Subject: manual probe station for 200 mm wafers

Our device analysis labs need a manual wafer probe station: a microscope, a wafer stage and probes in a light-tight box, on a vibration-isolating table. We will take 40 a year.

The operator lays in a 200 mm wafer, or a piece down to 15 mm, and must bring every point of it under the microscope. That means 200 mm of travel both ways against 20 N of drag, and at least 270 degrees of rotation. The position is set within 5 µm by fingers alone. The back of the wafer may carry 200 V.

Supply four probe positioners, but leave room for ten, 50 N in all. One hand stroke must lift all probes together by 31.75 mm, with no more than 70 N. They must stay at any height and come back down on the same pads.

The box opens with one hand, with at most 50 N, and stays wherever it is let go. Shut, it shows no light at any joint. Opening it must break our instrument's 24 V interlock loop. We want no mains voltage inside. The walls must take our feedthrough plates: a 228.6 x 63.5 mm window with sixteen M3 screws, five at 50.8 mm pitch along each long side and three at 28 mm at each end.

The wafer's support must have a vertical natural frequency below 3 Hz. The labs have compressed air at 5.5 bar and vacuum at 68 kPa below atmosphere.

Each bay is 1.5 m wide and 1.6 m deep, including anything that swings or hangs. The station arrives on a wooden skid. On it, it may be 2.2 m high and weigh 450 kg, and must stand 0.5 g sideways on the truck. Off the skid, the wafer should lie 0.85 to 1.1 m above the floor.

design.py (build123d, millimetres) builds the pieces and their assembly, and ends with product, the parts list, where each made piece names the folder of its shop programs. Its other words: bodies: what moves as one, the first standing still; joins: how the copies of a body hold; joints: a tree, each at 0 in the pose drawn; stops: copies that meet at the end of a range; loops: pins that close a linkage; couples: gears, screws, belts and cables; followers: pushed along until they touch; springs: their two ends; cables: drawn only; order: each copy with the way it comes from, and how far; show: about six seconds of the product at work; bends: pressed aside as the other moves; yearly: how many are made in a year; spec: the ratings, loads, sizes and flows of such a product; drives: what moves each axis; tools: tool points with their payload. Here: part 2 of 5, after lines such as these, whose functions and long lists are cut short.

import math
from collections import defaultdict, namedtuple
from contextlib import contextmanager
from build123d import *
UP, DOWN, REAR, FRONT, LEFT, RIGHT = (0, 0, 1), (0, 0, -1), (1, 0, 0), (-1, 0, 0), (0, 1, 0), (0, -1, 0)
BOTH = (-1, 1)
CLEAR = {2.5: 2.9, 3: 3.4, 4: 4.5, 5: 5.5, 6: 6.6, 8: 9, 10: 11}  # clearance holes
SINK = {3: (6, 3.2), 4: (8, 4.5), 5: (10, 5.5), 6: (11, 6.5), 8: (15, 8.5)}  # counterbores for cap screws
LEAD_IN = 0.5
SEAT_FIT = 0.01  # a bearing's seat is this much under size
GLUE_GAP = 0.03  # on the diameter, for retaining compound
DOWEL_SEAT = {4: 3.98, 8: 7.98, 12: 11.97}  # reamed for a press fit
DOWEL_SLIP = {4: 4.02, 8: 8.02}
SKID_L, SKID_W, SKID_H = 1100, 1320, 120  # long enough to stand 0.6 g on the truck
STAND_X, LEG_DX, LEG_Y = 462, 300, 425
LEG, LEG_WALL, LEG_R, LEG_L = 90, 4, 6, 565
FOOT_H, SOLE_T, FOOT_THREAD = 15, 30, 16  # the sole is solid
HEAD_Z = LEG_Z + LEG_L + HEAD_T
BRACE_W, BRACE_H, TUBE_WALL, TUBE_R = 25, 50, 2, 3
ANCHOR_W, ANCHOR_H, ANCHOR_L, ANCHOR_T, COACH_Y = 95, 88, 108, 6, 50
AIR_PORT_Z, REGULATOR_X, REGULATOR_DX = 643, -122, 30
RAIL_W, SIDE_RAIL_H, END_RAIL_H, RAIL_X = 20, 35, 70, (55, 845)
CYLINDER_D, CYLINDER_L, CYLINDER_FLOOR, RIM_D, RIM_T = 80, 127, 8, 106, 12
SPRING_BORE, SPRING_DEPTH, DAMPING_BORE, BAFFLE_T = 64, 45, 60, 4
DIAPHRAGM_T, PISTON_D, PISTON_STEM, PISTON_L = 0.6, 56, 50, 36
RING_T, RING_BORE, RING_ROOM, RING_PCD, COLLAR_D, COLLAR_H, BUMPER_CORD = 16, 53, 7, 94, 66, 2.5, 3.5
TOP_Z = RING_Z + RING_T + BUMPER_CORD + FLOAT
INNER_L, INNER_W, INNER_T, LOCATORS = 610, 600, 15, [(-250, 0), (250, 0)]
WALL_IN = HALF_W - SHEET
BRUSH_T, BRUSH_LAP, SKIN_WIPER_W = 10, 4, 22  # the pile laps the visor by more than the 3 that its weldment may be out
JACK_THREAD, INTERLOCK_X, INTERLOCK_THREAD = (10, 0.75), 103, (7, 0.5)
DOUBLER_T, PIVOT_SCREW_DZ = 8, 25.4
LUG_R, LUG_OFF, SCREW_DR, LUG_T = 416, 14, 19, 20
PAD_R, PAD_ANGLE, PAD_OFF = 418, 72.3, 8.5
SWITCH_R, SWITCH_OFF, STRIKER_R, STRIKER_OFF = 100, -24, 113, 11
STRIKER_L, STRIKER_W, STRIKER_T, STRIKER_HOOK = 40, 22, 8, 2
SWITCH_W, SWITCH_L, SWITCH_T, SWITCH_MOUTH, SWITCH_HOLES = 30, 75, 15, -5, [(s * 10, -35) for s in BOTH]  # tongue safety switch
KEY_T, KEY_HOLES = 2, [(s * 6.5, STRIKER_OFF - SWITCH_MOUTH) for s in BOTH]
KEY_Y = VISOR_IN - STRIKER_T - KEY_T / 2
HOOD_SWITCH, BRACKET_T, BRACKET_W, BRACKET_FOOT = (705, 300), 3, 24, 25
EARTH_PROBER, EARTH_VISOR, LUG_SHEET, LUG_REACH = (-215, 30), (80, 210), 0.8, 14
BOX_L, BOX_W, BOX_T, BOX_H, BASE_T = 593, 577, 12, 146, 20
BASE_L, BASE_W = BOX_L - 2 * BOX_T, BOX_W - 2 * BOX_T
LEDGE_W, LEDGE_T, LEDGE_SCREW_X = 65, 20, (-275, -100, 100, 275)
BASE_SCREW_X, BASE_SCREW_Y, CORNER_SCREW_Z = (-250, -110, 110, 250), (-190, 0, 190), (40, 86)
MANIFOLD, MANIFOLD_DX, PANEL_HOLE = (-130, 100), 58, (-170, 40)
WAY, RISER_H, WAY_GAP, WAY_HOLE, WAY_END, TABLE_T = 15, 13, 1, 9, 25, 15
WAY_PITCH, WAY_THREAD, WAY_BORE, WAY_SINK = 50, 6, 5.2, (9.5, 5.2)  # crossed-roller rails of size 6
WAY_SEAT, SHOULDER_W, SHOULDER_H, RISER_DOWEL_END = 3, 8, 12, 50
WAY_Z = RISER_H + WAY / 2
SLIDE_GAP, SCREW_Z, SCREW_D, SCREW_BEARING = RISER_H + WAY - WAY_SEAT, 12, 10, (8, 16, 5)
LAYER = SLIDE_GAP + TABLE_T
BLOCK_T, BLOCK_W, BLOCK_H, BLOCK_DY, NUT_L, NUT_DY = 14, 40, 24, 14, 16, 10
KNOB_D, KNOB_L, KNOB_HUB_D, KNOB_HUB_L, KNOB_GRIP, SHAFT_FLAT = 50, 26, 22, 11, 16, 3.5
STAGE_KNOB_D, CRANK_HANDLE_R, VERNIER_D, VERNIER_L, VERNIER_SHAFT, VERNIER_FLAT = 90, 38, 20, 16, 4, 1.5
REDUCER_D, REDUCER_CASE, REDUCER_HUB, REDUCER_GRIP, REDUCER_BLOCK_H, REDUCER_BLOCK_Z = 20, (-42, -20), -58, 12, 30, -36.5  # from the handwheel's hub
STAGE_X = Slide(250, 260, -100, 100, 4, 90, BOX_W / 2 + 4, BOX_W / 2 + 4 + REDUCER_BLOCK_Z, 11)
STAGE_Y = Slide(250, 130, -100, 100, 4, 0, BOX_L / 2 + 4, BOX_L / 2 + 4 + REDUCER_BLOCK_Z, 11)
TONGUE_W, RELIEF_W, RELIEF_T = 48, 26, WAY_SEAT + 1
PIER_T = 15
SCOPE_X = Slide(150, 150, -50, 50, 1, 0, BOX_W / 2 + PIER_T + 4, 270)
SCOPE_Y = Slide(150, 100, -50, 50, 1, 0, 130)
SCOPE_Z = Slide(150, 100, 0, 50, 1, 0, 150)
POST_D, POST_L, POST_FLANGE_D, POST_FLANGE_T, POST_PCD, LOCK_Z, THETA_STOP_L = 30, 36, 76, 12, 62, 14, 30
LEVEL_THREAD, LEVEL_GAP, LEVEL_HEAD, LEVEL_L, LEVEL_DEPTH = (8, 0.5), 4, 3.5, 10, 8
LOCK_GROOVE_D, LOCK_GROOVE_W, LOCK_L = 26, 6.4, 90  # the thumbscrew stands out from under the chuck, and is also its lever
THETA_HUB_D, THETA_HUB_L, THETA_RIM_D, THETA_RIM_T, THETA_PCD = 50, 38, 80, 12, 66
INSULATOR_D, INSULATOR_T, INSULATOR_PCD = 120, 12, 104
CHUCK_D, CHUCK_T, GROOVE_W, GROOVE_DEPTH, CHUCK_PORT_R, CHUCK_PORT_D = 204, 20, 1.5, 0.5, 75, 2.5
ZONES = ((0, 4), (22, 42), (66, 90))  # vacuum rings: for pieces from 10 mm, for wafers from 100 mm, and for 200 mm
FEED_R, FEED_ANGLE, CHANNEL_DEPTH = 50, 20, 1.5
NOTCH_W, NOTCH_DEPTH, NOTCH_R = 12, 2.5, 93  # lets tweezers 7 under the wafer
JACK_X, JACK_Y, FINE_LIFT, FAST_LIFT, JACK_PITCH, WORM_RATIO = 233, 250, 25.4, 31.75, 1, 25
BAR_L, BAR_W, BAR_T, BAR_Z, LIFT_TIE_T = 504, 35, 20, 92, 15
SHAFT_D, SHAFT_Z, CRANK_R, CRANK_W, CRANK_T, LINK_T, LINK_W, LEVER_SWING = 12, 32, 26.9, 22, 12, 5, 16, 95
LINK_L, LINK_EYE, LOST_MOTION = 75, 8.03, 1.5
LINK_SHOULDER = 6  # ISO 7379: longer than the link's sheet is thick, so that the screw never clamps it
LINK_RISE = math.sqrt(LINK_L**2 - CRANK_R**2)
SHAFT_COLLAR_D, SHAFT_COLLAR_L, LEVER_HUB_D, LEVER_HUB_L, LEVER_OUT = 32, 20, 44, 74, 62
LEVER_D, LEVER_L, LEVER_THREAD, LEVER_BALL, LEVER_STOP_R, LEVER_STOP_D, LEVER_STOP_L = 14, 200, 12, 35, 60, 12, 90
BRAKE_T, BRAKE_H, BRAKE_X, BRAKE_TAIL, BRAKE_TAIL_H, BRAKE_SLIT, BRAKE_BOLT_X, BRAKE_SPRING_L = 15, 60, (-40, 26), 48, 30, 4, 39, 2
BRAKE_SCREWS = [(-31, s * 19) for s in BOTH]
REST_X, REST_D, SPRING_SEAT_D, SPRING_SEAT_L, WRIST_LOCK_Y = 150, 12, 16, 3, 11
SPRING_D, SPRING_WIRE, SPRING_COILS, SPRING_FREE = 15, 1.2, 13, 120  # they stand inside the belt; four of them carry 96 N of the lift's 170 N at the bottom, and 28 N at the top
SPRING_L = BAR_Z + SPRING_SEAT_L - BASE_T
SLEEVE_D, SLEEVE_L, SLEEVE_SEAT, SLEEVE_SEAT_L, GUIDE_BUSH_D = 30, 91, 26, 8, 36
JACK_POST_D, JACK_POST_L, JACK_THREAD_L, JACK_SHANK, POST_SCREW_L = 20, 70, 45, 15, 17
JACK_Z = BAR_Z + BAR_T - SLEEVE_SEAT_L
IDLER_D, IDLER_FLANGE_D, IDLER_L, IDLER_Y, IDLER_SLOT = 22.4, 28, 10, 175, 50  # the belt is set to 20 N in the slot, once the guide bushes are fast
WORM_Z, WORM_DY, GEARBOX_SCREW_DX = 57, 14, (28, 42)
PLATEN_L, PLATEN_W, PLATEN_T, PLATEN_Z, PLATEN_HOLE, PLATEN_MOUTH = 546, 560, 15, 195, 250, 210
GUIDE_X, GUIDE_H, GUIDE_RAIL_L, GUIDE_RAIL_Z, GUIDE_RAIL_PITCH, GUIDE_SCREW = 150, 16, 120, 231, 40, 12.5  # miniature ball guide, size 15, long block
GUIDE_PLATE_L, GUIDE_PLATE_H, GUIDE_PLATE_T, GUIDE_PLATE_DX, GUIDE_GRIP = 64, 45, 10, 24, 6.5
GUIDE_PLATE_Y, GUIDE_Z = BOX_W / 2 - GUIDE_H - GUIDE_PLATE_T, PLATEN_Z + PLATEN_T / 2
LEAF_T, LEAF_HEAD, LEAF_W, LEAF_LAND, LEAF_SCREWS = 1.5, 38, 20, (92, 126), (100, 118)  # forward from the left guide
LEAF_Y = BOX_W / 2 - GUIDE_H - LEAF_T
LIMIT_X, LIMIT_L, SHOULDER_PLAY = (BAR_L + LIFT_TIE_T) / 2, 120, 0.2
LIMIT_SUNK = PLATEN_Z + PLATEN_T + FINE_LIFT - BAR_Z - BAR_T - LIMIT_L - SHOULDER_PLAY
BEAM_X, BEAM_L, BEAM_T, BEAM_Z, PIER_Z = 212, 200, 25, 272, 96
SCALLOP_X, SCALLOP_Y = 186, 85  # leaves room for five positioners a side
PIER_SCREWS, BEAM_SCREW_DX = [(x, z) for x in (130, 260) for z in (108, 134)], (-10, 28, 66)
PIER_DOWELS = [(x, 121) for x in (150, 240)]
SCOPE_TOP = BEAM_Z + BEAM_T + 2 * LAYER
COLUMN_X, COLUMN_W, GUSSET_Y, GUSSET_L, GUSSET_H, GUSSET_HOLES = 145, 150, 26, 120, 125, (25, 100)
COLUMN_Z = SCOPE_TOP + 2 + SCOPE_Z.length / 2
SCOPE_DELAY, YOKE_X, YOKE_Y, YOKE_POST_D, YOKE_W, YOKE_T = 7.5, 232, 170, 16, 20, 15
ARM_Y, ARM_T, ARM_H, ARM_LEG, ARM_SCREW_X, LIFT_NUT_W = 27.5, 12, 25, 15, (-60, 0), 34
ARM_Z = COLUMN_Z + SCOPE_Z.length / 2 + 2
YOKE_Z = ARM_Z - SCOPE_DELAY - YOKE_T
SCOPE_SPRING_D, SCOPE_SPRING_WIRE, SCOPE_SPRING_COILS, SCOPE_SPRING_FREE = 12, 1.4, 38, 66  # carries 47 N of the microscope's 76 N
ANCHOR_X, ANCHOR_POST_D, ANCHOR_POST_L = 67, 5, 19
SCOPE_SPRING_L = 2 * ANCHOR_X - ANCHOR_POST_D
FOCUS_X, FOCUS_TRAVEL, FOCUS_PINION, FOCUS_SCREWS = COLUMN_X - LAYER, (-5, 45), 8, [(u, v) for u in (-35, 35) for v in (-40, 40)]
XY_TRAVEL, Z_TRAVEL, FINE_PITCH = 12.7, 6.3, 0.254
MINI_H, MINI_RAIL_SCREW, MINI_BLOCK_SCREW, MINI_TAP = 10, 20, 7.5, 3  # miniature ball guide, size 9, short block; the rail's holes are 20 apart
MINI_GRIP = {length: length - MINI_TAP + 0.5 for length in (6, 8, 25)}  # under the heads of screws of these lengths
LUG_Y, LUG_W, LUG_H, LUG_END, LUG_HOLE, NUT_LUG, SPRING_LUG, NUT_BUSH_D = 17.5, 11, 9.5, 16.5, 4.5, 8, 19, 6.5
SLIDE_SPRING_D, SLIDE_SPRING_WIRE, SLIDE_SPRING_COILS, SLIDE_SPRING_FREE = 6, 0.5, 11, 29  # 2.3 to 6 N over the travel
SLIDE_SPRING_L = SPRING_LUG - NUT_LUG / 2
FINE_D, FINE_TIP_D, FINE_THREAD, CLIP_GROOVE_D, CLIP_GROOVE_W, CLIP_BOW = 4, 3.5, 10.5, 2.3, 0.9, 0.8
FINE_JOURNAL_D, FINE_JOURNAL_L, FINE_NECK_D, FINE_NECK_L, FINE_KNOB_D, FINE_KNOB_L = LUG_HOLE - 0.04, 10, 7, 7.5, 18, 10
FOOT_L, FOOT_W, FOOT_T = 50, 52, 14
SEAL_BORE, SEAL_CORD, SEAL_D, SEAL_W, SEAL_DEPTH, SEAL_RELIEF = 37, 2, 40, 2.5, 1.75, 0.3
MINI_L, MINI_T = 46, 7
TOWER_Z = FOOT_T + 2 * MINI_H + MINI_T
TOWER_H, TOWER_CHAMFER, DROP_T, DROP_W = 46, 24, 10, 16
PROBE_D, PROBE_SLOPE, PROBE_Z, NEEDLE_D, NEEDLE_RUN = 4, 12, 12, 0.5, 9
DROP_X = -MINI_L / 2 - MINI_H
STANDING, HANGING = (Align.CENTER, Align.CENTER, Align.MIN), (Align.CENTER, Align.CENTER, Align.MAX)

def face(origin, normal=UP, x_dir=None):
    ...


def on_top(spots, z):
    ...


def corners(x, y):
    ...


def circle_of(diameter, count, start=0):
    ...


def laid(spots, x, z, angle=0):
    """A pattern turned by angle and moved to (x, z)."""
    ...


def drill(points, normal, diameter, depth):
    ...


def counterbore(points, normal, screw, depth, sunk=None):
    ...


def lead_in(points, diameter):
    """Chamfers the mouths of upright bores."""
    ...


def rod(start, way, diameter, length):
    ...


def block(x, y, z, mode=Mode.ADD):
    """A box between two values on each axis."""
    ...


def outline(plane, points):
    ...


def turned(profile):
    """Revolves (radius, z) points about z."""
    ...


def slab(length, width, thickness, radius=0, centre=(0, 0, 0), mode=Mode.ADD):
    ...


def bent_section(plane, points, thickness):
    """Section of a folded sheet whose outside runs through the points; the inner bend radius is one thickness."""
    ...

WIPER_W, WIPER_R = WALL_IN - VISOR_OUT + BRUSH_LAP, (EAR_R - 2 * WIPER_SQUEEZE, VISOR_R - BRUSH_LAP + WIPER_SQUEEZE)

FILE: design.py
def make_cheek_pad():
    """Tapped seat for an accessory inside the visor"""
    with BuildPart() as pad:
        slab(58, 36, DOUBLER_T, 4, (0, 0, -DOUBLER_T))
        drill(on_top(corners(SCREW_DR, PAD_OFF), 0), UP, 6, DOUBLER_T)
    return pad.part


def make_switch_bracket():
    """z = 0 lies against the wall, and +y is toward the sill."""
    height = WALL_IN - KEY_Y - SWITCH_T / 2
    with BuildPart() as bracket:
        slab(60, 40, height, centre=(0, -8, -height))
        drill([(s * SCREW_DR, 0, 0) for s in BOTH], UP, 8, 15)
        drill(on_top(laid(SWITCH_HOLES, 0, SWITCH_MOUTH - SWITCH_OFF), -height), DOWN, 4, 13)
    return bracket.part


def make_switch_striker():
    """Carries the door switch's key. It hooks under the cheek's edge, and is screwed on by one of its two small holes, as the side requires."""
    edge = -STRIKER_OFF - 0.1
    with BuildPart() as striker:
        block((-STRIKER_L / 2, STRIKER_L / 2), (edge - STRIKER_HOOK, edge - STRIKER_HOOK + STRIKER_W), (-STRIKER_T, 0))
        block((-STRIKER_L / 2, STRIKER_L / 2), (edge - STRIKER_HOOK, edge), (0, STRIKER_HOOK))
        drill([(s * (STRIKER_R - SWITCH_R), 0, 0) for s in BOTH], UP, 3, STRIKER_T)
        drill([(x, 0, 0) for x, _ in KEY_HOLES], UP, 4, STRIKER_T)
    return striker.part


def stand_off(heel, toe, height, holes):
    """A Z bracket. Its foot is welded inside a wall, on z = 0; its leg runs along x from heel to toe."""
    extrude(bent_section(Plane.XZ, [(heel - BRACKET_FOOT, 0), (heel + BRACKET_T, 0), (heel + BRACKET_T, -height / 2)], BRACKET_T), BRACKET_W / 2, both=True)
    extrude(bent_section(Plane.XZ, [(heel, -height / 2), (heel, -height), (toe, -height)], BRACKET_T), BRACKET_W / 2, both=True)
    drill(on_top(holes, -height), DOWN, 4, BRACKET_T)


def make_hood_switch_bracket():
    """Reaches from the front hood across the seam"""
    with BuildPart() as bracket:
        stand_off(-60, 18, WALL_IN - KEY_Y - SWITCH_T / 2, [(x, 0) for x, _ in SWITCH_HOLES])
    return bracket.part


def make_hood_key_bracket():
    """Holds the rear hood's key over that switch; +x is down"""
    with BuildPart() as bracket:
        stand_off(-28, 8, WALL_IN - KEY_Y - KEY_T / 2, [(0, x) for x, _ in KEY_HOLES])
    return bracket.part


def make_cheek_wiper():
    """A brush strip from the hub to the skin wiper. Its pile stands 15 free of the flange, and parts round the cheek's screw heads; drawn straight"""
    with BuildPart() as wiper:
        slab(WIPER_R[1] - WIPER_R[0], WIPER_W, BRUSH_T)
    return wiper.part


def make_skin_wiper():
    """A brush strip from wall to wall, over the ends of the cheek wipers; its pile is drawn straight"""
    with BuildPart() as wiper:
        slab(SKIN_WIPER_W, 2 * WALL_IN, BRUSH_T)
    return wiper.part


# ---- Prober. A slide's own frame: x is its travel, with the knob at -x; z = 0 is its bed.

QUARTER, CROSSED = Rot(0, 0, 90), Rot(0, 0, -90)
JACKS_AT = corners(JACK_X, JACK_Y)
LEVER_Y = BOX_W / 2 + 0.3
LEVER_STOP_ANGLE = math.degrees(math.asin((LEVER_D + LEVER_STOP_D) / 2 / LEVER_STOP_R))
LEVER_OVERRUN = 1.5  # the lift lands on its rest pins first; the links then go slack, and the lower stop takes the hand's force
LEVER_STOPS = [laid([(-LEVER_STOP_R, 0)], 0, SHAFT_Z, a)[0] for a in (LEVER_STOP_ANGLE + LEVER_OVERRUN, -LEVER_SWING - LEVER_STOP_ANGLE)]
RESTS_AT = corners(REST_X, JACK_Y)
POST_SCREWS, HUB_FEET = circle_of(POST_PCD, 3, 60), circle_of(THETA_PCD, 3)
FEEDS = [laid([(FEED_R, 0)], 0, 0, s * FEED_ANGLE)[0] for s in BOTH]  # the barbs of the two inner zones, and the ports that they lead to
FEED_PORTS = [(0, 0), laid([(ZONES[1][1], 0)], 0, 0, FEED_ANGLE)[0]]
CHUCK_BARBS, CHUCK_TERMINAL = on_top(FEEDS, -INSULATOR_T) + [(CHUCK_PORT_R, 0, 0)], (CHUCK_PORT_R, 20, 0)
GUIDE_RAIL_SCREWS = [(GUIDE_X, GUIDE_RAIL_Z + i * GUIDE_RAIL_PITCH) for i in (-1, 0, 1)]
YOKE_POSTS = [(YOKE_X, s * YOKE_Y) for s in BOTH]
CRANK_Y = JACK_Y + LINK_SHOULDER / 2 + 0.1
SHAFT_END = LEVER_Y + SHAFT_COLLAR_L


def way_stations(slide):
    count = round((slide.length - 2 * WAY_END) / WAY_PITCH)
    return [(k - count / 2) * WAY_PITCH for k in range(count + 1)]


def way_spots(slide, fixed):
    y = slide.width / 2 + (WAY_GAP + WAY_HOLE if fixed else -WAY_HOLE)
    return [(x, s * y) for x in way_stations(slide) for s in BOTH]


def dowel_spots(slide):
    return corners(slide.length / 2 - RISER_DOWEL_END, slide.width / 2 + WAY_GAP + WAY_HOLE)


def half_span(slide):
    """From the middle of the lead screw to a bearing block, which is the nut's stop."""
    return (slide.high - slide.low + NUT_L) / 2


def nut_x(slide):
    return (slide.high + slide.low) / 2


def block_faces(slide):
    """The inner face of each bearing or reducer block, as a side and a distance."""
    return [(s, half_span(slide)) for s in BOTH] + [(-1, slide.steady)] * (slide.steady > 0)


def block_spots(slide):
    return [(s * (x + BLOCK_T / 2), j * BLOCK_DY - slide.offset) for s, x in block_faces(slide) for j in BOTH]


def nut_spots(slide):
    """The screws of a table's nut; the microscope's lift table has its arm in place of one."""
    if slide is SCOPE_Z:
        return [(x, -ARM_Y) for x in ARM_SCREW_X]
    return [(nut_x(slide), s * NUT_DY - slide.offset) for s in BOTH]


def bed_holes(slide, z, turn):
    drill(on_top(laid(way_spots(slide, True), 0, 0, turn), z), UP, 5, z)
    drill(on_top(laid(block_spots(slide), 0, 0, turn), z), UP, 4, z)
    drill(on_top(laid(dowel_spots(slide), 0, 0, turn), z), UP, DOWEL_SEAT[4], z)


def table_plate(slide):
    """The moving rails lie in two rebates, with their backs against the shoulders."""
    slab(slide.length, slide.width, TABLE_T, 3)
    for s in BOTH:
        block((-slide.length / 2, slide.length / 2), (s * (slide.width / 2 - WAY), s * slide.width / 2), (0, WAY_SEAT), Mode.SUBTRACT)
    counterbore(on_top(way_spots(slide, False), TABLE_T), UP, WAY_THREAD, TABLE_T)
    counterbore(on_top(nut_spots(slide), TABLE_T), UP, 4, TABLE_T)


def make_prober_base():
    with BuildPart() as base:
        slab(BASE_L, BASE_W, BASE_T)
        bed_holes(STAGE_X, BASE_T, 90)
        drill(on_top(RESTS_AT, BASE_T), UP, DOWEL_SEAT[REST_D], BASE_T)
        drill(on_top(LOCATORS, BASE_T), UP, 8.5, BASE_T)
        for s in BOTH:
            drill([(x, s * BASE_W / 2, BASE_T / 2) for x in BASE_SCREW_X], (0, s, 0), 5, 18)
            drill([(s * BASE_L / 2, y, BASE_T / 2) for y in BASE_SCREW_Y], (s, 0, 0), 5, 18)
    return base.part


def make_side_wall():
    """Serves on both sides; the sketch reads (x, z) of the prober."""
    with BuildPart() as wall:
        slab(BOX_L, BOX_H, BOX_T, centre=(0, BOX_H / 2, 0))
        screws = [(x, BASE_T / 2) for x in BASE_SCREW_X] + [(s * (BOX_L - BOX_T) / 2, z) for s in BOTH for z in CORNER_SCREW_Z]
        for spots, diameter in ((screws, CLEAR[5]), (PIER_SCREWS, 6), (laid([(s * MANIFOLD_DX, 0) for s in BOTH], *MANIFOLD), 4), ([(0, SHAFT_Z)], SHAFT_D + 4),
                                (LEVER_STOPS, DOWEL_SEAT[LEVER_STOP_D]), (PIER_DOWELS, DOWEL_SEAT[8]), (laid(BRAKE_SCREWS, 0, SHAFT_Z), 5), ([(STAGE_X.offset, BASE_T + SCREW_Z)], 10)):
            drill(on_top(spots, BOX_T), UP, diameter, BOX_T)
        drill([(x, BOX_H, BOX_T / 2) for x in LEDGE_SCREW_X], LEFT, 5, 16)
    return wall.part


def make_end_wall():
    """The sketch reads (y, z) of the prober. In front the knobs travel in the slots."""
    with BuildPart() as wall:
        slab(BASE_W, BOX_H, BOX_T, centre=(0, BOX_H / 2, 0))
        with BuildSketch():
            with Locations((0, BASE_T + LAYER + SCREW_Z)):
                SlotCenterToCenter(STAGE_Y.high - STAGE_Y.low + 2, 12)
            with Locations((WORM_DY - JACK_Y, WORM_Z + FAST_LIFT / 2)):
                SlotCenterToCenter(FAST_LIFT + 2, 12, rotation=90)
        extrude(amount=BOX_T, mode=Mode.SUBTRACT)
        drill([(y, BASE_T / 2, BOX_T) for y in BASE_SCREW_Y], UP, CLEAR[5], BOX_T)
        drill([(*PANEL_HOLE, BOX_T)], UP, JACK_THREAD[0], BOX_T)
        drill([(*EARTH_PROBER, BOX_T)], UP, 4, BOX_T)
        for s in BOTH:
            drill([(s * BASE_W / 2, z, BOX_T / 2) for z in CORNER_SCREW_Z], (s, 0, 0), 5, 18)
    return wall.part


def make_ledge():
    """y = 0 is the line of the lift's sleeves; +y is outward. The bushes are glued in while they stand on the sleeves."""
    outer = BOX_W / 2 - JACK_Y
    with BuildPart() as ledge:
        slab(BOX_L, LEDGE_W, LEDGE_T, 3, (0, outer - LEDGE_W / 2, 0))
        seats = [(s * JACK_X, 0, LEDGE_T) for s in BOTH]
        drill(seats, UP, GUIDE_BUSH_D + 0.2, LEDGE_T)
        lead_in(seats, GUIDE_BUSH_D + 0.2)
        counterbore([(x, outer - BOX_T / 2, LEDGE_T) for x in LEDGE_SCREW_X], UP, 5, LEDGE_T)
    return ledge.part


def make_bridge_pier():
    """Its horn, in front of the beam, carries the platen's guide rail."""
    front, rear, horn, top = BEAM_X - BEAM_L / 2, BOX_L / 2, SCALLOP_X - 8, BEAM_Z + BEAM_T
    with BuildPart() as pier:
        with BuildSketch() as side:
            Polygon((front - 55, PIER_Z), (rear, PIER_Z), (rear, BEAM_Z), (horn, BEAM_Z), (horn, top), (front + 12, top), (front - 55, BOX_H), align=None)
            fillet([v for v in side.vertices() if v.X == horn], 6)
        extrude(amount=PIER_T)
        drill(on_top(PIER_SCREWS, PIER_T), UP, CLEAR[6], PIER_T)
        drill(on_top(PIER_DOWELS, PIER_T), UP, DOWEL_SLIP[8], PIER_T)
        drill(on_top(GUIDE_RAIL_SCREWS, PIER_T), UP, CLEAR[4], PIER_T)
        drill([(BEAM_X + x, BEAM_Z, PIER_T / 2) for x in BEAM_SCREW_DX], LEFT, 6, 18)
    return pier.part


def make_bridge_beam():
    with BuildPart() as beam:
        with BuildSketch() as plan:
            Rectangle(BEAM_L, BOX_W + 2 * PIER_T)
            with Locations(*[(SCALLOP_X - BEAM_X - BEAM_L / 2, s * (SCALLOP_Y + BOX_W / 2)) for s in BOTH]):
                Rectangle(BEAM_L, BOX_W, mode=Mode.SUBTRACT)
            fillet(plan.vertices(), 6)
        extrude(amount=BEAM_T)
        bed_holes(SCOPE_X, BEAM_T, 90)
        drill([(x - BEAM_X, y, BEAM_T) for x, y in YOKE_POSTS], UP, YOKE_POST_D + 4, BEAM_T)
        counterbore([(x, s * (BOX_W + PIER_T) / 2, BEAM_T) for x in BEAM_SCREW_DX for s in BOTH], UP, 6, BEAM_T)
    return beam.part


def make_stage_riser(slide=STAGE_X):
    """Dowelled to its bed. On one side of a slide the shoulder is the rail's datum; on the other, its set screws preload the rollers."""
    back, top = WAY + SHOULDER_W, RISER_H + SHOULDER_H
    with BuildPart() as riser:
        extrude(outline(Plane.YZ, [(0, 0), (back, 0), (back, top), (WAY, top), (WAY, RISER_H), (0, RISER_H)]), slide.length / 2, both=True)
        drill([(x, WAY_HOLE, RISER_H) for x in way_stations(slide)], UP, CLEAR[5], RISER_H)
        drill([(s * (slide.length / 2 - RISER_DOWEL_END), WAY_HOLE, RISER_H) for s in BOTH], UP, DOWEL_SLIP[4], RISER_H)
        drill([(x, back, WAY_Z) for x in way_stations(slide)], LEFT, 4, SHOULDER_W)
    return riser.part


def make_scope_riser():
    return make_stage_riser(SCOPE_X)


def make_bearing_block():
    """z is the screw's axis, z = 0 the face that stops the nut, and -y the bed."""
    _, outer, width = SCREW_BEARING
    with BuildPart() as housing:
        slab(BLOCK_W, BLOCK_H, BLOCK_T, centre=(0, BLOCK_H / 2 - SCREW_Z, -BLOCK_T))
        drill([(0, 0, 0)], UP, outer - SEAT_FIT, width)
        lead_in([(0, 0, 0)], outer - SEAT_FIT)
        drill([(0, 0, 0)], UP, 13, BLOCK_T)
        counterbore([(s * BLOCK_DY, BLOCK_H - SCREW_Z, -BLOCK_T / 2) for s in BOTH], LEFT, 4, BLOCK_H)
    return housing.part

def make_reducer_block():
    """Holds a reducer's case by a set screw, just behind the wall, and so carries the handwheel. It lies as the bearing block does."""
    top = REDUCER_BLOCK_H - SCREW_Z
    with BuildPart() as housing:
        slab(BLOCK_W, REDUCER_BLOCK_H, BLOCK_T, centre=(0, REDUCER_BLOCK_H / 2 - SCREW_Z, -BLOCK_T))
        drill([(0, 0, 0)], UP, REDUCER_D, BLOCK_T)
        lead_in([(0, 0, 0)], REDUCER_D)
        counterbore([(s * BLOCK_DY, top, -BLOCK_T / 2) for s in BOTH], LEFT, 4, REDUCER_BLOCK_H, REDUCER_BLOCK_H - BLOCK_H + SINK[4][1])
        drill([(0, top, -BLOCK_T / 2)], LEFT, 4, top)
    return housing.part


def make_stage_saddle():
    """Its tongue carries the reducer of the upper screw, and is relieved where it crosses the fixed way."""
    root = STAGE_X.width / 2
    with BuildPart() as saddle:
        table_plate(STAGE_X)
        block((-TONGUE_W / 2, TONGUE_W / 2), (root, STAGE_Y.steady + BLOCK_T), (0, TABLE_T))
        block((-TONGUE_W, TONGUE_W), (root, root + RELIEF_W), (0, RELIEF_T), Mode.SUBTRACT)
        fillet([e for e in saddle.edges().filter_by(Axis.Z) if abs(e.center().X) < TONGUE_W and abs(e.center().Y - root) < 0.1 and e.center().Z > RELIEF_T], 6)
        bed_holes(STAGE_Y, TABLE_T, -90)
    return saddle.part


def make_stage_table():
    with BuildPart() as table:
        table_plate(STAGE_Y)
        drill(on_top(POST_SCREWS, TABLE_T), UP, 4, TABLE_T)
    return table.part


def make_scope_saddle():
    with BuildPart() as saddle:
        table_plate(SCOPE_X)
        bed_holes(SCOPE_Y, TABLE_T, 90)
    return saddle.part


GUSSET_FEET = [(BEAM_X - COLUMN_X - TABLE_T - u, s * GUSSET_Y) for u in GUSSET_HOLES for s in BOTH]
GUSSET_FACES = [(COLUMN_Z - SCOPE_TOP - u, s * GUSSET_Y) for u in GUSSET_HOLES for s in BOTH]


def make_scope_table():
    with BuildPart() as table:
        table_plate(SCOPE_Y)
        counterbore(on_top(GUSSET_FEET, 0), DOWN, 5, TABLE_T)
    return table.part


def make_gusset():
    with BuildPart() as gusset:
        extrude(outline(Plane.XY, [(0, 0), (GUSSET_L, 0), (GUSSET_L, 30), (30, GUSSET_H), (0, GUSSET_H)]), TABLE_T / 2, both=True)
        drill([(u, 0, 0) for u in GUSSET_HOLES], RIGHT, 5, 16)
        drill([(0, u, 0) for u in GUSSET_HOLES], FRONT, 5, 16)
    return gusset.part


def make_column():
    with BuildPart() as column:
        slab(SCOPE_Z.length, COLUMN_W, TABLE_T, 3)
        bed_holes(SCOPE_Z, TABLE_T, 0)
        counterbore(on_top(GUSSET_FACES, TABLE_T), UP, 5, TABLE_T)
        drill([(-ANCHOR_X, ARM_Y, TABLE_T)], UP, 4, TABLE_T)
    return column.part


def make_lift_table():
    with BuildPart() as table:
        table_plate(SCOPE_Z)
        drill(on_top(FOCUS_SCREWS, TABLE_T), UP, 5, TABLE_T)
        drill([(ANCHOR_X, ARM_Y, TABLE_T)], UP, 4, TABLE_T)
    return table.part


def make_scope_arm():
    """The sketch reads (x, z) of the prober. The leg stands on the lift's nut, until the yoke comes up under the arm."""
    front, end, heel = COLUMN_X - SLIDE_GAP, YOKE_X + YOKE_W / 2 - SCOPE_Y.low, COLUMN_Z - nut_x(SCOPE_Z) + NUT_L / 2
    with BuildPart() as arm:
        with BuildSketch() as side:
            Polygon((front, heel), (front + ARM_LEG, heel), (front + ARM_LEG, ARM_Z), (end, ARM_Z), (end, ARM_Z + ARM_H / 2), (front, ARM_Z + ARM_H), align=None)
            fillet([v for v in side.vertices() if (v.X, v.Y) == (front + ARM_LEG, ARM_Z)], 6)
        extrude(amount=ARM_T / 2, both=True)
        drill([(front, COLUMN_Z - x, 0) for x in ARM_SCREW_X], FRONT, 4, ARM_LEG)
    return arm.part


def make_scope_spring():
    return make_ring(SCOPE_SPRING_D - 2 * SCOPE_SPRING_WIRE, SCOPE_SPRING_D, SCOPE_SPRING_L)


def make_yoke_post():
    length = YOKE_Z - PLATEN_Z - PLATEN_T
    with BuildPart() as post:
        Cylinder(YOKE_POST_D / 2, length, align=STANDING)
        drill([(0, 0, 0)], DOWN, 6, POST_SCREW_L)
        drill([(0, 0, length)], UP, 6, POST_SCREW_L)
    return post.part


def make_yoke_bar():
    with BuildPart() as bar:
        slab(YOKE_W, 2 * YOKE_Y + YOKE_W, YOKE_T)
        drill([(0, s * YOKE_Y, YOKE_T) for s in BOTH], UP, CLEAR[6], YOKE_T)
    return bar.part


def make_knob(diameter=KNOB_D):
    r, hub, bore = diameter / 2, KNOB_HUB_D / 2, SCREW_BEARING[0] / 2
    with BuildPart() as knob:
        turned([(bore + LEAD_IN, 0), (hub - LEAD_IN, 0), (hub, LEAD_IN), (hub, KNOB_HUB_L), (r - 1, KNOB_HUB_L), (r, KNOB_HUB_L + 1), (r, KNOB_L - 1.5), (r - 1.5, KNOB_L),
                (bore, KNOB_L), (bore, LEAD_IN)])
        drill([(hub, 0, KNOB_HUB_L / 2)], REAR, 4, hub)
    return knob.part


def make_stage_knob():
    with BuildPart() as wheel:
        add(make_knob(STAGE_KNOB_D))
        drill([(0, CRANK_HANDLE_R, KNOB_L)], UP, 5, KNOB_L - KNOB_HUB_L)
    return wheel.part


def make_fine_knob():
    r, bore = VERNIER_D / 2, VERNIER_SHAFT / 2
    with BuildPart() as knob:
        turned([(bore, 0), (r - LEAD_IN, 0), (r, LEAD_IN), (r, VERNIER_L - 1), (r - 1, VERNIER_L), (bore, VERNIER_L)])
        drill([(r, 0, KNOB_HUB_L / 2)], REAR, 3, r)
    return knob.part


def levelling_seats(points, normal, thickness):
    """A fine thread for each hollow levelling screw, and a way for the clamp screw through it."""
    drill(points, normal, LEVEL_THREAD[0], LEVEL_DEPTH)
    drill(points, normal, CLEAR[4], thickness)


def make_chuck_post():
    """The thumbscrew runs in the groove, and so also keeps the hub on."""
    r, top, floor = POST_D / 2 - 0.02, POST_FLANGE_T + POST_L, LOCK_GROOVE_D / 2
    low, high = (POST_FLANGE_T + LOCK_Z + s * LOCK_GROOVE_W / 2 for s in BOTH)
    with BuildPart() as post:
        turned([(0, 0), (POST_FLANGE_D / 2, 0), (POST_FLANGE_D / 2, POST_FLANGE_T), (r, POST_FLANGE_T), (r, low), (floor, low), (floor, high), (r, high),
                (r, top - 1), (r - 1, top), (0, top)])
        levelling_seats(on_top(POST_SCREWS, 0), DOWN, POST_FLANGE_T)
        drill([(POST_PCD / 2, 0, POST_FLANGE_T)], UP, DOWEL_SEAT[4], POST_FLANGE_T)
    return post.part


def make_theta_hub():
    r, bore, neck = THETA_HUB_D / 2, POST_D / 2, THETA_HUB_L - THETA_RIM_T
    with BuildPart() as hub:
        turned([(bore + 1, 0), (r - LEAD_IN, 0), (r, LEAD_IN), (r, neck), (THETA_RIM_D / 2, neck), (THETA_RIM_D / 2, THETA_HUB_L), (bore, THETA_HUB_L), (bore, 1)])
        levelling_seats(on_top(HUB_FEET, THETA_HUB_L), UP, THETA_RIM_T)
        drill([(-r, 0, LOCK_Z)], FRONT, 6, r)
    return hub.part


def make_chuck_insulator():
    """Its two channels feed the inner vacuum zones; the chuck closes them, on a film of vacuum grease."""
    with BuildPart() as insulator:
        Cylinder(INSULATOR_D / 2, INSULATOR_T, align=STANDING)
        with BuildSketch(Plane.XY.offset(INSULATOR_T)):
            for feed, end in zip(FEEDS, FEED_PORTS):
                SlotArc(Edge.make_line(feed, end), CHUCK_PORT_D)
        extrude(amount=-CHANNEL_DEPTH, mode=Mode.SUBTRACT)
        drill(on_top(FEEDS, INSULATOR_T), UP, 5, INSULATOR_T)
        drill(on_top(HUB_FEET, INSULATOR_T), UP, 4, INSULATOR_T)
        drill(on_top(circle_of(INSULATOR_PCD, 3, 60), INSULATOR_T), UP, CLEAR[4], INSULATOR_T)
    return insulator.part


def make_chuck():
    """Each vacuum zone has a port of its own, and a radial groove that joins its rings. The face is lapped flat within 12 um."""
    r = CHUCK_D / 2
    with BuildPart() as chuck:
        turned([(0, 0), (r - 1, 0), (r, 1), (r, CHUCK_T - LEAD_IN), (r - LEAD_IN, CHUCK_T), (0, CHUCK_T)])
        with BuildSketch(Plane.XY.offset(CHUCK_T)):
            for ring in sorted((ring for zone in ZONES for ring in zone if ring), reverse=True):
                Circle(ring + GROOVE_W / 2)
                Circle(ring - GROOVE_W / 2, mode=Mode.SUBTRACT)
            for inner, outer in ZONES:
                with Locations(((inner + outer) / 2, 0)):
                    SlotCenterToCenter(outer - inner, GROOVE_W)
        extrude(amount=-GROOVE_DEPTH, mode=Mode.SUBTRACT)
        with BuildSketch(Plane.XY.offset(CHUCK_T)):
            with Locations((-NOTCH_R - NOTCH_W, 0)):
                SlotOverall(2 * NOTCH_W, NOTCH_W)
        extrude(amount=-NOTCH_DEPTH, mode=Mode.SUBTRACT)
        drill(on_top(FEED_PORTS + [(CHUCK_PORT_R, 0)], CHUCK_T), UP, CHUCK_PORT_D, CHUCK_T)
        drill(on_top(FEED_PORTS, 0), DOWN, 3, 11)
        drill([(CHUCK_PORT_R, 0, 0)], DOWN, 5, 11)
        drill(on_top(circle_of(INSULATOR_PCD, 3, 60), 0) + [CHUCK_TERMINAL], DOWN, 4, 13)
    return chuck.part


LINK_PIN_Z = SHAFT_Z + LINK_RISE - BAR_Z


def make_lift_bar():
    with BuildPart() as bar:
        slab(BAR_L, BAR_W, BAR_T)
        seats = [(s * JACK_X, 0, BAR_T) for s in BOTH]
        drill(seats, UP, SLEEVE_SEAT, SLEEVE_SEAT_L)
        drill(seats, UP, SCREW_BEARING[1] + GLUE_GAP, SLEEVE_SEAT_L + SCREW_BEARING[2])
        drill(seats, UP, 13, BAR_T)
        lead_in(seats, SLEEVE_SEAT)
        lead_in([(x, y, z - SLEEVE_SEAT_L) for x, y, z in seats], SCREW_BEARING[1] + GLUE_GAP)
        drill([(s * REST_X, 0, 0) for s in BOTH], DOWN, SPRING_SEAT_D, SPRING_SEAT_L)
        slab(44, LINK_SHOULDER + 2, BAR_T, 3.5, mode=Mode.SUBTRACT)
        drill([(0, BAR_W / 2, LINK_PIN_Z)], LEFT, DOWEL_SLIP[8], BAR_W)
        drill([(0, WRIST_LOCK_Y, BAR_T)], UP, 4, BAR_T - LINK_PIN_Z)
        counterbore([(x - JACK_X, 0, BAR_T) for x in GEARBOX_SCREW_DX], UP, 4, BAR_T)
        drill([(BAR_L / 2, s * 11.5, 5) for s in BOTH], REAR, 4, 13)
    return bar.part


def make_lift_tie():
    with BuildPart() as tie:
        slab(2 * JACK_Y + BAR_W, BAR_T, LIFT_TIE_T)
        drill([(j * JACK_Y + s * 11.5, 5 - BAR_T / 2, LIFT_TIE_T) for j in BOTH for s in BOTH], UP, CLEAR[4], LIFT_TIE_T)
        drill([(0, BAR_T / 2, LIFT_TIE_T / 2)], LEFT, 6, BAR_T)
        with BuildSketch(Plane.XZ):
            with Locations((IDLER_Y, LIFT_TIE_T / 2)):
                SlotCenterToCenter(IDLER_SLOT, CLEAR[6])
        extrude(amount=BAR_T / 2, both=True, mode=Mode.SUBTRACT)
    return tie.part


def make_lift_spring():
    return make_ring(SPRING_D - 2 * SPRING_WIRE, SPRING_D, SPRING_L)


def make_lift_sleeve():
    r, seat, bore = SLEEVE_D / 2 - 0.05, SLEEVE_SEAT / 2 + 0.03, JACK_POST_D / 2
    with BuildPart() as sleeve:
        turned([(bore, 0), (seat - LEAD_IN, 0), (seat, LEAD_IN), (seat, SLEEVE_SEAT_L), (r, SLEEVE_SEAT_L), (r, SLEEVE_L - 1), (r - 1, SLEEVE_L),
                (bore + LEAD_IN, SLEEVE_L), (bore, SLEEVE_L - LEAD_IN)])
    return sleeve.part


def flat(z0, z1, at=SHAFT_FLAT):
    block((at, 5), (-5, 5), (z0, z1), Mode.SUBTRACT)


JACK_BELOW, JACK_ABOVE = JACK_Z - WORM_Z + 12, PLATEN_Z - JACK_POST_L + JACK_THREAD_L - 5 - JACK_Z


def make_jack_screw():
    """Its shoulder, z = 0, stands on the bearing; the journal is glued in it, and has a flat for pulley and gear."""
    r, journal = SCREW_D / 2, (SCREW_BEARING[0] - GLUE_GAP) / 2
    with BuildPart() as screw:
        turned([(0, -JACK_BELOW), (journal - LEAD_IN, -JACK_BELOW), (journal, LEAD_IN - JACK_BELOW), (journal, 0), (r, 0), (r, JACK_ABOVE - 1), (r - 1, JACK_ABOVE), (0, JACK_ABOVE)])
        flat(-JACK_BELOW, BAR_Z - JACK_Z)
    return screw.part


def make_platen_post():
    r = JACK_POST_D / 2 - 0.025
    with BuildPart() as post:
        turned([(0, 0), (r - 1, 0), (r, 1), (r, JACK_POST_L - LEAD_IN), (r - LEAD_IN, JACK_POST_L), (0, JACK_POST_L)])
        drill([(0, 0, 0)], DOWN, SCREW_D, JACK_THREAD_L)
        drill([(0, 0, JACK_POST_L)], UP, 6, POST_SCREW_L)
    return post.part


def make_platen():
    """Its mouth is wider than the chuck, so that a wafer is laid on from above. The opening's edge clears a probe holder that is drawn right back and down."""
    with BuildPart() as platen:
        with BuildSketch() as plan:
            RectangleRounded(PLATEN_L, PLATEN_W, 12)
            Circle(PLATEN_HOLE / 2, mode=Mode.SUBTRACT)
            Rectangle(PLATEN_L, PLATEN_MOUTH, align=(Align.MAX, Align.CENTER), mode=Mode.SUBTRACT)
            fillet([v for v in plan.vertices() if v.X < 0 and abs(v.Y) <= PLATEN_MOUTH / 2 + 1], 8)
            end = GUIDE_PLATE_L / 2 + 7
            for side, y, ahead in ((-1, GUIDE_PLATE_Y, end), (1, GUIDE_PLATE_Y, LEAF_LAND[0]), (1, LEAF_Y, LEAF_LAND[1] + 7)):
                with Locations((GUIDE_X + (end - ahead) / 2, side * (y + GUIDE_PLATE_H / 2))):
                    RectangleRounded(end + ahead, GUIDE_PLATE_H, 6, mode=Mode.SUBTRACT)
        extrude(amount=PLATEN_T)
        counterbore(on_top(JACKS_AT, PLATEN_T), UP, 6, PLATEN_T)
        counterbore([(LIMIT_X, 0, PLATEN_T)], UP, 8, PLATEN_T, LIMIT_SUNK)
        drill(on_top(YOKE_POSTS, PLATEN_T), UP, CLEAR[6], PLATEN_T)
        drill([(GUIDE_X + i * GUIDE_PLATE_DX, -GUIDE_PLATE_Y, PLATEN_T / 2) for i in BOTH], RIGHT, 5, 16)
        drill([(GUIDE_X - ahead, LEAF_Y, PLATEN_T / 2) for ahead in LEAF_SCREWS], LEFT, 5, 16)
    return platen.part


def make_guide_plate():
    """Joins the right guide's carriage, on z = 0, to the platen's edge."""
    with BuildPart() as plate:
        slab(GUIDE_PLATE_H, GUIDE_PLATE_L, GUIDE_PLATE_T, 3)
        counterbore(on_top(corners(GUIDE_SCREW, GUIDE_SCREW), GUIDE_PLATE_T), UP, 3, GUIDE_PLATE_T, GUIDE_PLATE_T - GUIDE_GRIP)
        drill([(0, s * GUIDE_PLATE_DX, GUIDE_PLATE_T) for s in BOTH], UP, CLEAR[5], GUIDE_PLATE_T)
    return plate.part


def make_guide_leaf():
    """Joins the left guide's carriage to the platen. It is stiff along its length and gives 30 N/mm across, so the two guides can't bind on the width between them."""
    with BuildPart() as leaf:
        with BuildSketch() as plan:
            Rectangle(LEAF_HEAD, LEAF_HEAD)
            Rectangle(LEAF_W, LEAF_LAND[1], align=(Align.CENTER, Align.MIN))
            fillet(plan.vertices(), 3)
        extrude(amount=LEAF_T)
        drill(on_top(corners(GUIDE_SCREW, GUIDE_SCREW), LEAF_T), UP, CLEAR[3], LEAF_T)
        drill([(0, ahead, LEAF_T) for ahead in LEAF_SCREWS], UP, CLEAR[5], LEAF_T)
    return leaf.part


def make_lever_shaft():
    """Lies along z; cranks, lever hub and collar are cross-pinned to it."""
    with BuildPart() as shaft:
        Cylinder(SHAFT_D / 2 - 0.015, 2 * SHAFT_END)
        drill([(SHAFT_D / 2, 0, s * y) for s in BOTH for y in (CRANK_Y + CRANK_T / 2, LEVER_Y + SHAFT_COLLAR_L / 2)], REAR, DOWEL_SEAT[4], SHAFT_D)
    return shaft.part


def make_crank():
    with BuildPart() as crank:
        with BuildSketch():
            with Locations((-CRANK_R / 2, 0)):
                SlotCenterToCenter(CRANK_R, CRANK_W)
        extrude(amount=CRANK_T / 2, both=True)
        drill([(0, 0, CRANK_T / 2)], UP, SHAFT_D, CRANK_T)
        drill([(-CRANK_R, 0, CRANK_T / 2)], UP, 6, CRANK_T)
        drill([(0, CRANK_W / 2, 0)], LEFT, DOWEL_SEAT[4], CRANK_W)
    return crank.part


def make_lift_link():
    """The upper eye is over size, all of it away from the crank: the link lifts the bar, but can't pull it down onto its rests."""
    eye = LINK_L + LOST_MOTION / 2
    with BuildPart() as link:
        with BuildSketch():
            with Locations((eye / 2, 0)):
                SlotCenterToCenter(eye, LINK_W)
        extrude(amount=LINK_T / 2, both=True)
        drill([(0, 0, LINK_T / 2)], UP, LINK_EYE, LINK_T)
        drill([(eye, 0, LINK_T / 2)], UP, LINK_EYE + LOST_MOTION, LINK_T)
    return link.part


def make_shaft_collar():
    r, bore = SHAFT_COLLAR_D / 2, SHAFT_D / 2
    with BuildPart() as collar:
        turned([(bore + LEAD_IN, 0), (r - 1, 0), (r, 1), (r, SHAFT_COLLAR_L - 1), (r - 1, SHAFT_COLLAR_L), (bore, SHAFT_COLLAR_L), (bore, LEAD_IN)])
        drill([(0, r, SHAFT_COLLAR_L / 2)], LEFT, DOWEL_SEAT[4], 2 * r)
    return collar.part


def make_lever_hub():
    r, bore, floor = LEVER_HUB_D / 2, SHAFT_D / 2, SHAFT_COLLAR_L + 1.5
    with BuildPart() as hub:
        turned([(bore + LEAD_IN, 0), (r - 1, 0), (r, 1), (r, LEVER_HUB_L - 1), (r - 1, LEVER_HUB_L), (0, LEVER_HUB_L), (0, floor), (bore, floor), (bore, LEAD_IN)])
        drill([(0, r, SHAFT_COLLAR_L / 2)], LEFT, DOWEL_SEAT[4], 2 * r)
        drill([(-r, 0, LEVER_OUT)], FRONT, LEVER_THREAD, 21)
    return hub.part


def make_lever_brake():
    """A slit block round the lever's hub. Disc springs draw it shut with 190 N, and it holds the platen at any height with ten positioners on it."""
    with BuildPart() as brake:
        with BuildSketch() as plan:
            for (x0, x1), height in ((BRAKE_X, BRAKE_H), ((0, BRAKE_TAIL), BRAKE_TAIL_H)):
                with Locations(((x0 + x1) / 2, 0)):
                    Rectangle(x1 - x0, height)
            fillet([v for v in plan.vertices() if v.X < BRAKE_TAIL - 1], 6)
        extrude(amount=BRAKE_T)
        drill([(0, 0, BRAKE_T)], UP, LEVER_HUB_D, BRAKE_T)
        block((0, BRAKE_TAIL), (-BRAKE_SLIT / 2, BRAKE_SLIT / 2), (0, BRAKE_T), Mode.SUBTRACT)
        drill(on_top(BRAKE_SCREWS, BRAKE_T), UP, CLEAR[5], BRAKE_T)
        drill([(BRAKE_BOLT_X, BRAKE_TAIL_H / 2, BRAKE_T / 2)], LEFT, CLEAR[5], BRAKE_TAIL_H)
    return brake.part


# ---- Positioner. On each slide the screw lies beside the guide, through two lugs; a spring round it presses the bronze nut onto one flank.


def lug(x, side, z):
    block(x, (side * (LUG_Y - LUG_W / 2), side * (LUG_Y + LUG_W / 2)), z)


def screw_lugs(place, travel):
    """The lug at the screw's tip is one stop, and a third lug across the guide the other."""
    inner = (NUT_LUG + travel) / 2
    with Locations(place):
        for x, side in (((-LUG_END, -inner), 1), ((SPRING_LUG, MINI_L / 2), 1), ((inner, LUG_END), -1)):
            lug(x, side, (0, LUG_H))
        with Locations(face((0, LUG_Y, MINI_H / 2), REAR)):
            Cylinder(LUG_HOLE / 2, MINI_L, mode=Mode.SUBTRACT)


def nut_lug(place):
    with Locations(place):
        for side in BOTH:
            lug((-NUT_LUG / 2, NUT_LUG / 2), side, (MINI_H - LUG_H, MINI_H))
        with Locations(face((0, LUG_Y, MINI_H / 2), REAR)):
            Cylinder((NUT_BUSH_D + GLUE_GAP) / 2, NUT_LUG, mode=Mode.SUBTRACT)


X_BED = Pos(0, 0, FOOT_T)
Y_BED = Pos(0, 0, FOOT_T + MINI_H + MINI_T) * CROSSED
Z_BED = face((-MINI_L / 2, 0, TOWER_Z + TOWER_H / 2), FRONT, UP)
PROBE_WAY = Vector(FRONT).rotate(Axis.Y, -PROBE_SLOPE)
PROBE_AT = Vector(DROP_X - DROP_T / 2, 0, PROBE_Z)


def make_positioner_base():
    with BuildPart() as base:
        slab(FOOT_L, FOOT_W, FOOT_T, 4)
        screw_lugs(X_BED, XY_TRAVEL)
        drill([(s * MINI_RAIL_SCREW, 0, FOOT_T) for s in BOTH], UP, 3, 9)
        drill([(0, 0, 0)], DOWN, SEAL_D, SEAL_RELIEF)
        add(make_ring(SEAL_D - SEAL_W, SEAL_D + SEAL_W, SEAL_DEPTH), mode=Mode.SUBTRACT)
        drill([(FOOT_L / 2, -12, FOOT_T / 2)], REAR, 3, 7)
        drill([(FOOT_L / 2, -12, FOOT_T / 2)], REAR, 2.5, 16)
        drill([(FOOT_L / 2 - 14, -12, 0)], DOWN, 2.5, FOOT_T / 2 + 2)
    return base.part


def make_positioner_slide():
    z = FOOT_T + MINI_H
    with BuildPart() as slide:
        slab(MINI_L, MINI_L, MINI_T, centre=(0, 0, z))
        nut_lug(X_BED)
        screw_lugs(Y_BED, XY_TRAVEL)
        counterbore([(0, s * MINI_BLOCK_SCREW, z + MINI_T) for s in BOTH], UP, 3, MINI_T, MINI_T - MINI_GRIP[6])
        drill([(0, s * MINI_RAIL_SCREW, z + MINI_T) for s in BOTH], UP, 3, MINI_T)
    return slide.part


def make_positioner_body():
    half, top = MINI_L / 2, TOWER_Z + TOWER_H
    with BuildPart() as body:
        side = [(-half, TOWER_Z), (half, TOWER_Z), (half, top - TOWER_CHAMFER), (half - TOWER_CHAMFER, top), (-half, top)]
        extrude(outline(Plane.XZ, side), half, both=True)
        nut_lug(Y_BED)
        screw_lugs(Z_BED, Z_TRAVEL)
        counterbore([(s * MINI_BLOCK_SCREW, 0, top) for s in BOTH], UP, 3, TOWER_H, TOWER_H - MINI_GRIP[25])
        drill([(-half, 0, TOWER_Z + TOWER_H / 2 + s * MINI_RAIL_SCREW) for s in BOTH], FRONT, 3, 9)
    return body.part


def make_probe_mount():
    half, middle = MINI_L / 2, TOWER_Z + TOWER_H / 2
    with BuildPart() as mount:
        right = [(DROP_W / 2, 5), (DROP_W / 2, middle - 32), (half, middle - 14), (half, middle + 14)]
        with BuildSketch(Plane.YZ.offset(DROP_X)) as plan:
            Polygon(*right, *[(-y, z) for y, z in reversed(right)], align=None)
            fillet([v for v in plan.vertices() if abs(v.Y - right[1][1]) < 0.1], 8)
        extrude(amount=-DROP_T)
        nut_lug(Z_BED)
        counterbore([(DROP_X - DROP_T, s * MINI_BLOCK_SCREW, middle) for s in BOTH], FRONT, 3, DROP_T, DROP_T - MINI_GRIP[8])
        drill([PROBE_AT + PROBE_WAY * DROP_T], PROBE_WAY, PROBE_D + 0.1, 2 * DROP_T)
        drill([PROBE_AT + Vector(0, -DROP_W / 2, 0)], RIGHT, 3, DROP_W / 2)
    return mount.part


def make_slide_spring():
    return make_ring(SLIDE_SPRING_D - 2 * SLIDE_SPRING_WIRE, SLIDE_SPRING_D, SLIDE_SPRING_L)


FINE_SHOULDER = MINI_L / 2 + 0.03


def make_fine_screw():
    """100 TPI. The tip passes the nut; a bowed clip in its groove and the slide's spring both draw the neck against the other lug."""
    r, tip, floor, groove = FINE_D / 2, FINE_TIP_D / 2, CLIP_GROOVE_D / 2, -LUG_END - CLIP_BOW
    journal, step = FINE_JOURNAL_D / 2, FINE_SHOULDER - FINE_JOURNAL_L
    neck, knob, top = FINE_NECK_D / 2, FINE_KNOB_D / 2, FINE_SHOULDER + FINE_NECK_L + FINE_KNOB_L
    with BuildPart() as screw:
        turned([(0, groove - 1.5), (tip, groove - 1.5), (tip, groove), (floor, groove), (floor, groove + CLIP_GROOVE_W), (tip, groove + CLIP_GROOVE_W), (tip, -FINE_THREAD),
                (r, -FINE_THREAD), (r, step), (journal, step), (journal, FINE_SHOULDER), (neck, FINE_SHOULDER),
                (neck, top - FINE_KNOB_L), (knob, top - FINE_KNOB_L), (knob, top - 1), (knob - 1, top), (0, top)])
    return screw.part


# ---- Bought parts

CAP_HEAD = {3: (5.5, 2.5), 4: (7, 3), 5: (8.5, 4), 6: (10, 5), 8: (13, 6)}  # ISO 4762: head, key
BUTTON_HEAD = {2.5: (4.7, 1.3, 1.5), 3: (5.7, 1.65, 2), 4: (7.6, 2.2, 2.5), 5: (9.5, 2.75, 3), 6: (10.5, 3.3, 4), 8: (14, 4.4, 5), 10: (17.5, 5.5, 6)}  # ISO 7380
NUT = {4: (7, 3.2), 5: (8, 4.7), 6: (10, 5.2)}  # ISO 4032


def hexagon(flats, z, height, mode=Mode.ADD):
    with BuildSketch(Plane.XY.offset(z)) as sketch:
        RegularPolygon(flats / 2, 6, major_radius=False)
    extrude(sketch.sketch, height, mode=mode)


def make_cap_screw(d, length):
    head, key = CAP_HEAD[d]
    with BuildPart() as screw:
        turned([(0, -length), (d / 2, -length), (d / 2, 0), (head / 2, 0), (head / 2, d), (0, d)])
        hexagon(key, d, -0.55 * d, Mode.SUBTRACT)
    return screw.part


def make_button_screw(d, length):
    head, height, key = BUTTON_HEAD[d]
    with BuildPart() as screw:
        turned([(0, -length), (d / 2, -length), (d / 2, 0), (head / 2, 0), (head / 2, 0.15 * height), (0.41 * head, 0.6 * height), (0.64 * key, height), (0, height)])
        hexagon(key, height, -0.6 * height, Mode.SUBTRACT)
    return screw.part


def make_hex_bolt(d, length):
    """ISO 4017."""
    with BuildPart() as bolt:
        Cylinder(d / 2, length, align=HANGING)
        hexagon(NUT[d][0], 0, 0.7 * d)
    return bolt.part


def make_set_screw(d, length):
    with BuildPart() as screw:
        Cylinder(d / 2, length, align=HANGING)
        hexagon(d / 2, 0, -0.45 * length, Mode.SUBTRACT)
    return screw.part


def make_shoulder_screw(shoulder):
    """ISO 7379, 8 mm; z = 0 is the face that the shoulder seats on."""
    top = shoulder + SHOULDER_PLAY
    with BuildPart() as screw:
        turned([(0, -11), (3, -11), (3, 0), (3.99, 0), (3.99, top), (6.5, top), (6.5, top + 5.5), (0, top + 5.5)])
        hexagon(4, top + 5.5, -3, Mode.SUBTRACT)
    return screw.part


def make_nut(d):
    flats, height = NUT[d]
    with BuildPart() as nut:
        hexagon(flats, 0, height)
        drill([(0, 0, height)], UP, d, height)
    return nut.part


def make_lock_nut(d):
    """ISO 7040."""
    flats, height = NUT[d]
    with BuildPart() as nut:
        hexagon(flats, 0, height)
        rod((0, 0, height), UP, flats - 0.5, 1.5)
        drill([(0, 0, height + 1.5)], UP, d, height + 1.5)
    return nut.part


def make_ring(bore, outside, height):
    """Washers, bushes and dowels."""
    with BuildPart() as ring:
        turned([(bore / 2, 0), (outside / 2, 0), (outside / 2, height), (bore / 2, height)])
    return ring.part


def make_o_ring(bore, cord):
    with BuildPart() as ring:
        Torus((bore + cord) / 2, cord / 2)
    return ring.part


def make_e_clip():
    """A bowed clip, drawn flat at its fitted height"""
    with BuildPart() as clip:
        add(make_ring(CLIP_GROOVE_D, 6, CLIP_BOW - 0.02))
        block((0, 4), (-0.97, 0.97), (0, CLIP_BOW), Mode.SUBTRACT)
    return clip.part


def make_coach_screw():
    with BuildPart() as screw:
        Cylinder(5, 45, align=HANGING)
        hexagon(17, 0, 7)
    return screw.part


def make_skid():
    half, deck, board, sole = SKID_L / 2, SKID_H - 18, SKID_H - 40, 18
    nails = [spot for x, inset in ((65, 25), (100, 60), (150, 30), (345, 30), (350, 75), (400, 60), (520, 30)) for spot in corners(x, SKID_W / 2 - inset)]
    with BuildPart() as skid:
        for x in (-half, -LEG_DX - 73, -37, LEG_DX - 1, half - 74):  # the inner ones stand under the feet
            block((x, x + 74), (-SKID_W / 2, SKID_W / 2), (sole, board))
            block((x + 3, x + 71), (5 - SKID_W / 2, SKID_W / 2 - 5), (0, sole))
        for y, width in ((-SKID_W / 2, 110), (-545, 170), (-60, 120), (375, 170), (SKID_W / 2 - 110, 110)):
            block((-half, half), (y, y + width), (board, deck))
        for s in BOTH:
            for x in ((37, 115), (119, 373), (377, half)):
                block((s * x[0], s * x[1]), (-SKID_W / 2 + 4, SKID_W / 2 - 4), (deck, SKID_H))
        drill(on_top(corners(LEG_DX, LEG_Y + LEG / 2 + COACH_Y), SKID_H), UP, 7, 45)
        drill(on_top(nails, SKID_H), UP, 6, 1.5)  # the nails' sunk heads
    return skid.part


def make_levelling_foot():
    with BuildPart() as foot:
        turned([(0, 0), (35, 0), (35, 4), (18, 7), (FOOT_THREAD / 2, 7), (FOOT_THREAD / 2, 45), (0, 45)])
        hexagon(24, 7, FOOT_H - 7)
    return foot.part

def make_tube_plug():
    with BuildPart() as plug:
        slab(RAIL_W, END_RAIL_H, 3, TUBE_R)
        slab(RAIL_W - 2 * TUBE_WALL, END_RAIL_H - 2 * TUBE_WALL, -12, TUBE_R - TUBE_WALL)
    return plug.part


def make_diaphragm():
    """Top-hat rolling diaphragm; z = 0 lies on the cylinder's rim."""
    t, bore, piston = DIAPHRAGM_T, SPRING_BORE / 2, PISTON_D / 2
    roll, seat = 2.5, TOP_Z - PISTON_L - HEAD_Z - RIM_T
    middle, crown = (bore + piston) / 2, roll + (bore - piston) / 2
    with BuildPart() as diaphragm:
        with BuildSketch(Plane.XZ):
            with BuildLine():
                Polyline((bore, roll), (bore, t), (RIM_D / 2, t), (RIM_D / 2, 0), (bore - t, 0), (bore - t, roll))
                ThreePointArc((bore - t, roll), (middle, crown - t), (piston + t, roll))
                Polyline((piston + t, roll), (piston + t, seat - t), (0, seat - t), (0, seat), (piston, seat), (piston, roll))
                ThreePointArc((piston, roll), (middle, crown), (bore, roll))
            make_face()
        revolve(axis=Axis.Z)
        drill(on_top(circle_of(RING_PCD, 6, 30), t), UP, CLEAR[5], t)
    return diaphragm.part


def make_air_fitting():
    with BuildPart() as fitting:
        turned([(1, -6), (2.5, -6), (2.5, 0), (5, 0), (5, 18), (4, 18), (4, 21), (1, 21)])
    return fitting.part


def make_air_tee():
    with BuildPart() as tee:
        add(make_air_fitting())
        rod((-3, 0, 13), FRONT, 8, 10)
    return tee.part


def make_gauge_tee():
    with BuildPart() as tee:
        turned([(1, -6), (2.5, -6), (2.5, 0), (5, 0), (5, 54), (1, 54)])
        hexagon(16, 14, 22)
        rod((0, 0, 25), FRONT, 10, 22)
    return tee.part


def make_gauge_case():
    with BuildPart() as case:
        turned([(0, 0), (18, 0), (19.5, 2), (19.5, 18), (21, 18), (21, 26), (18, 26), (18, 23), (0, 23)])
    return case.part


def make_gauge_dial():
    with BuildPart() as dial:
        Cylinder(18, 1, align=STANDING)
        extrude(outline(Plane.XY.offset(1), laid([(-5, -1.2), (15, -0.3), (15, 0.3), (-5, 1.2)], 0, 0, -135)), 0.6)
        rod((0, 0, 1), UP, 4, 1)
    return dial.part


def make_regulator():
    """Filter regulator on its bracket; y = 0 is the brace's inner face, 1/4 NPT inlet toward +x."""
    with BuildPart() as regulator:
        block((-38, 38), (-2, 0), (-15, 15))
        block((-12, 12), (-24, 0), (-8, -5))
        block((-20, 20), (-44, -4), (-62, -28))
        with Locations((0, -24, 0)):
            add(regulator_column())
        for way in (REAR, FRONT):
            rod((0, -24, -45), way, 16, 28)
        drill([(s * REGULATOR_DX, -2, 0) for s in BOTH], RIGHT, CLEAR[5], 2)
    return regulator.part


def regulator_column():
    with BuildPart() as column:
        turned([(0, -112), (4, -112), (4, -104), (11, -101), (15, -94), (15, -62), (18, -62), (18, -28), (15, -14), (12, -14), (12, 8), (14, 8), (14, 34), (11, 37), (0, 37)])
    return column.part
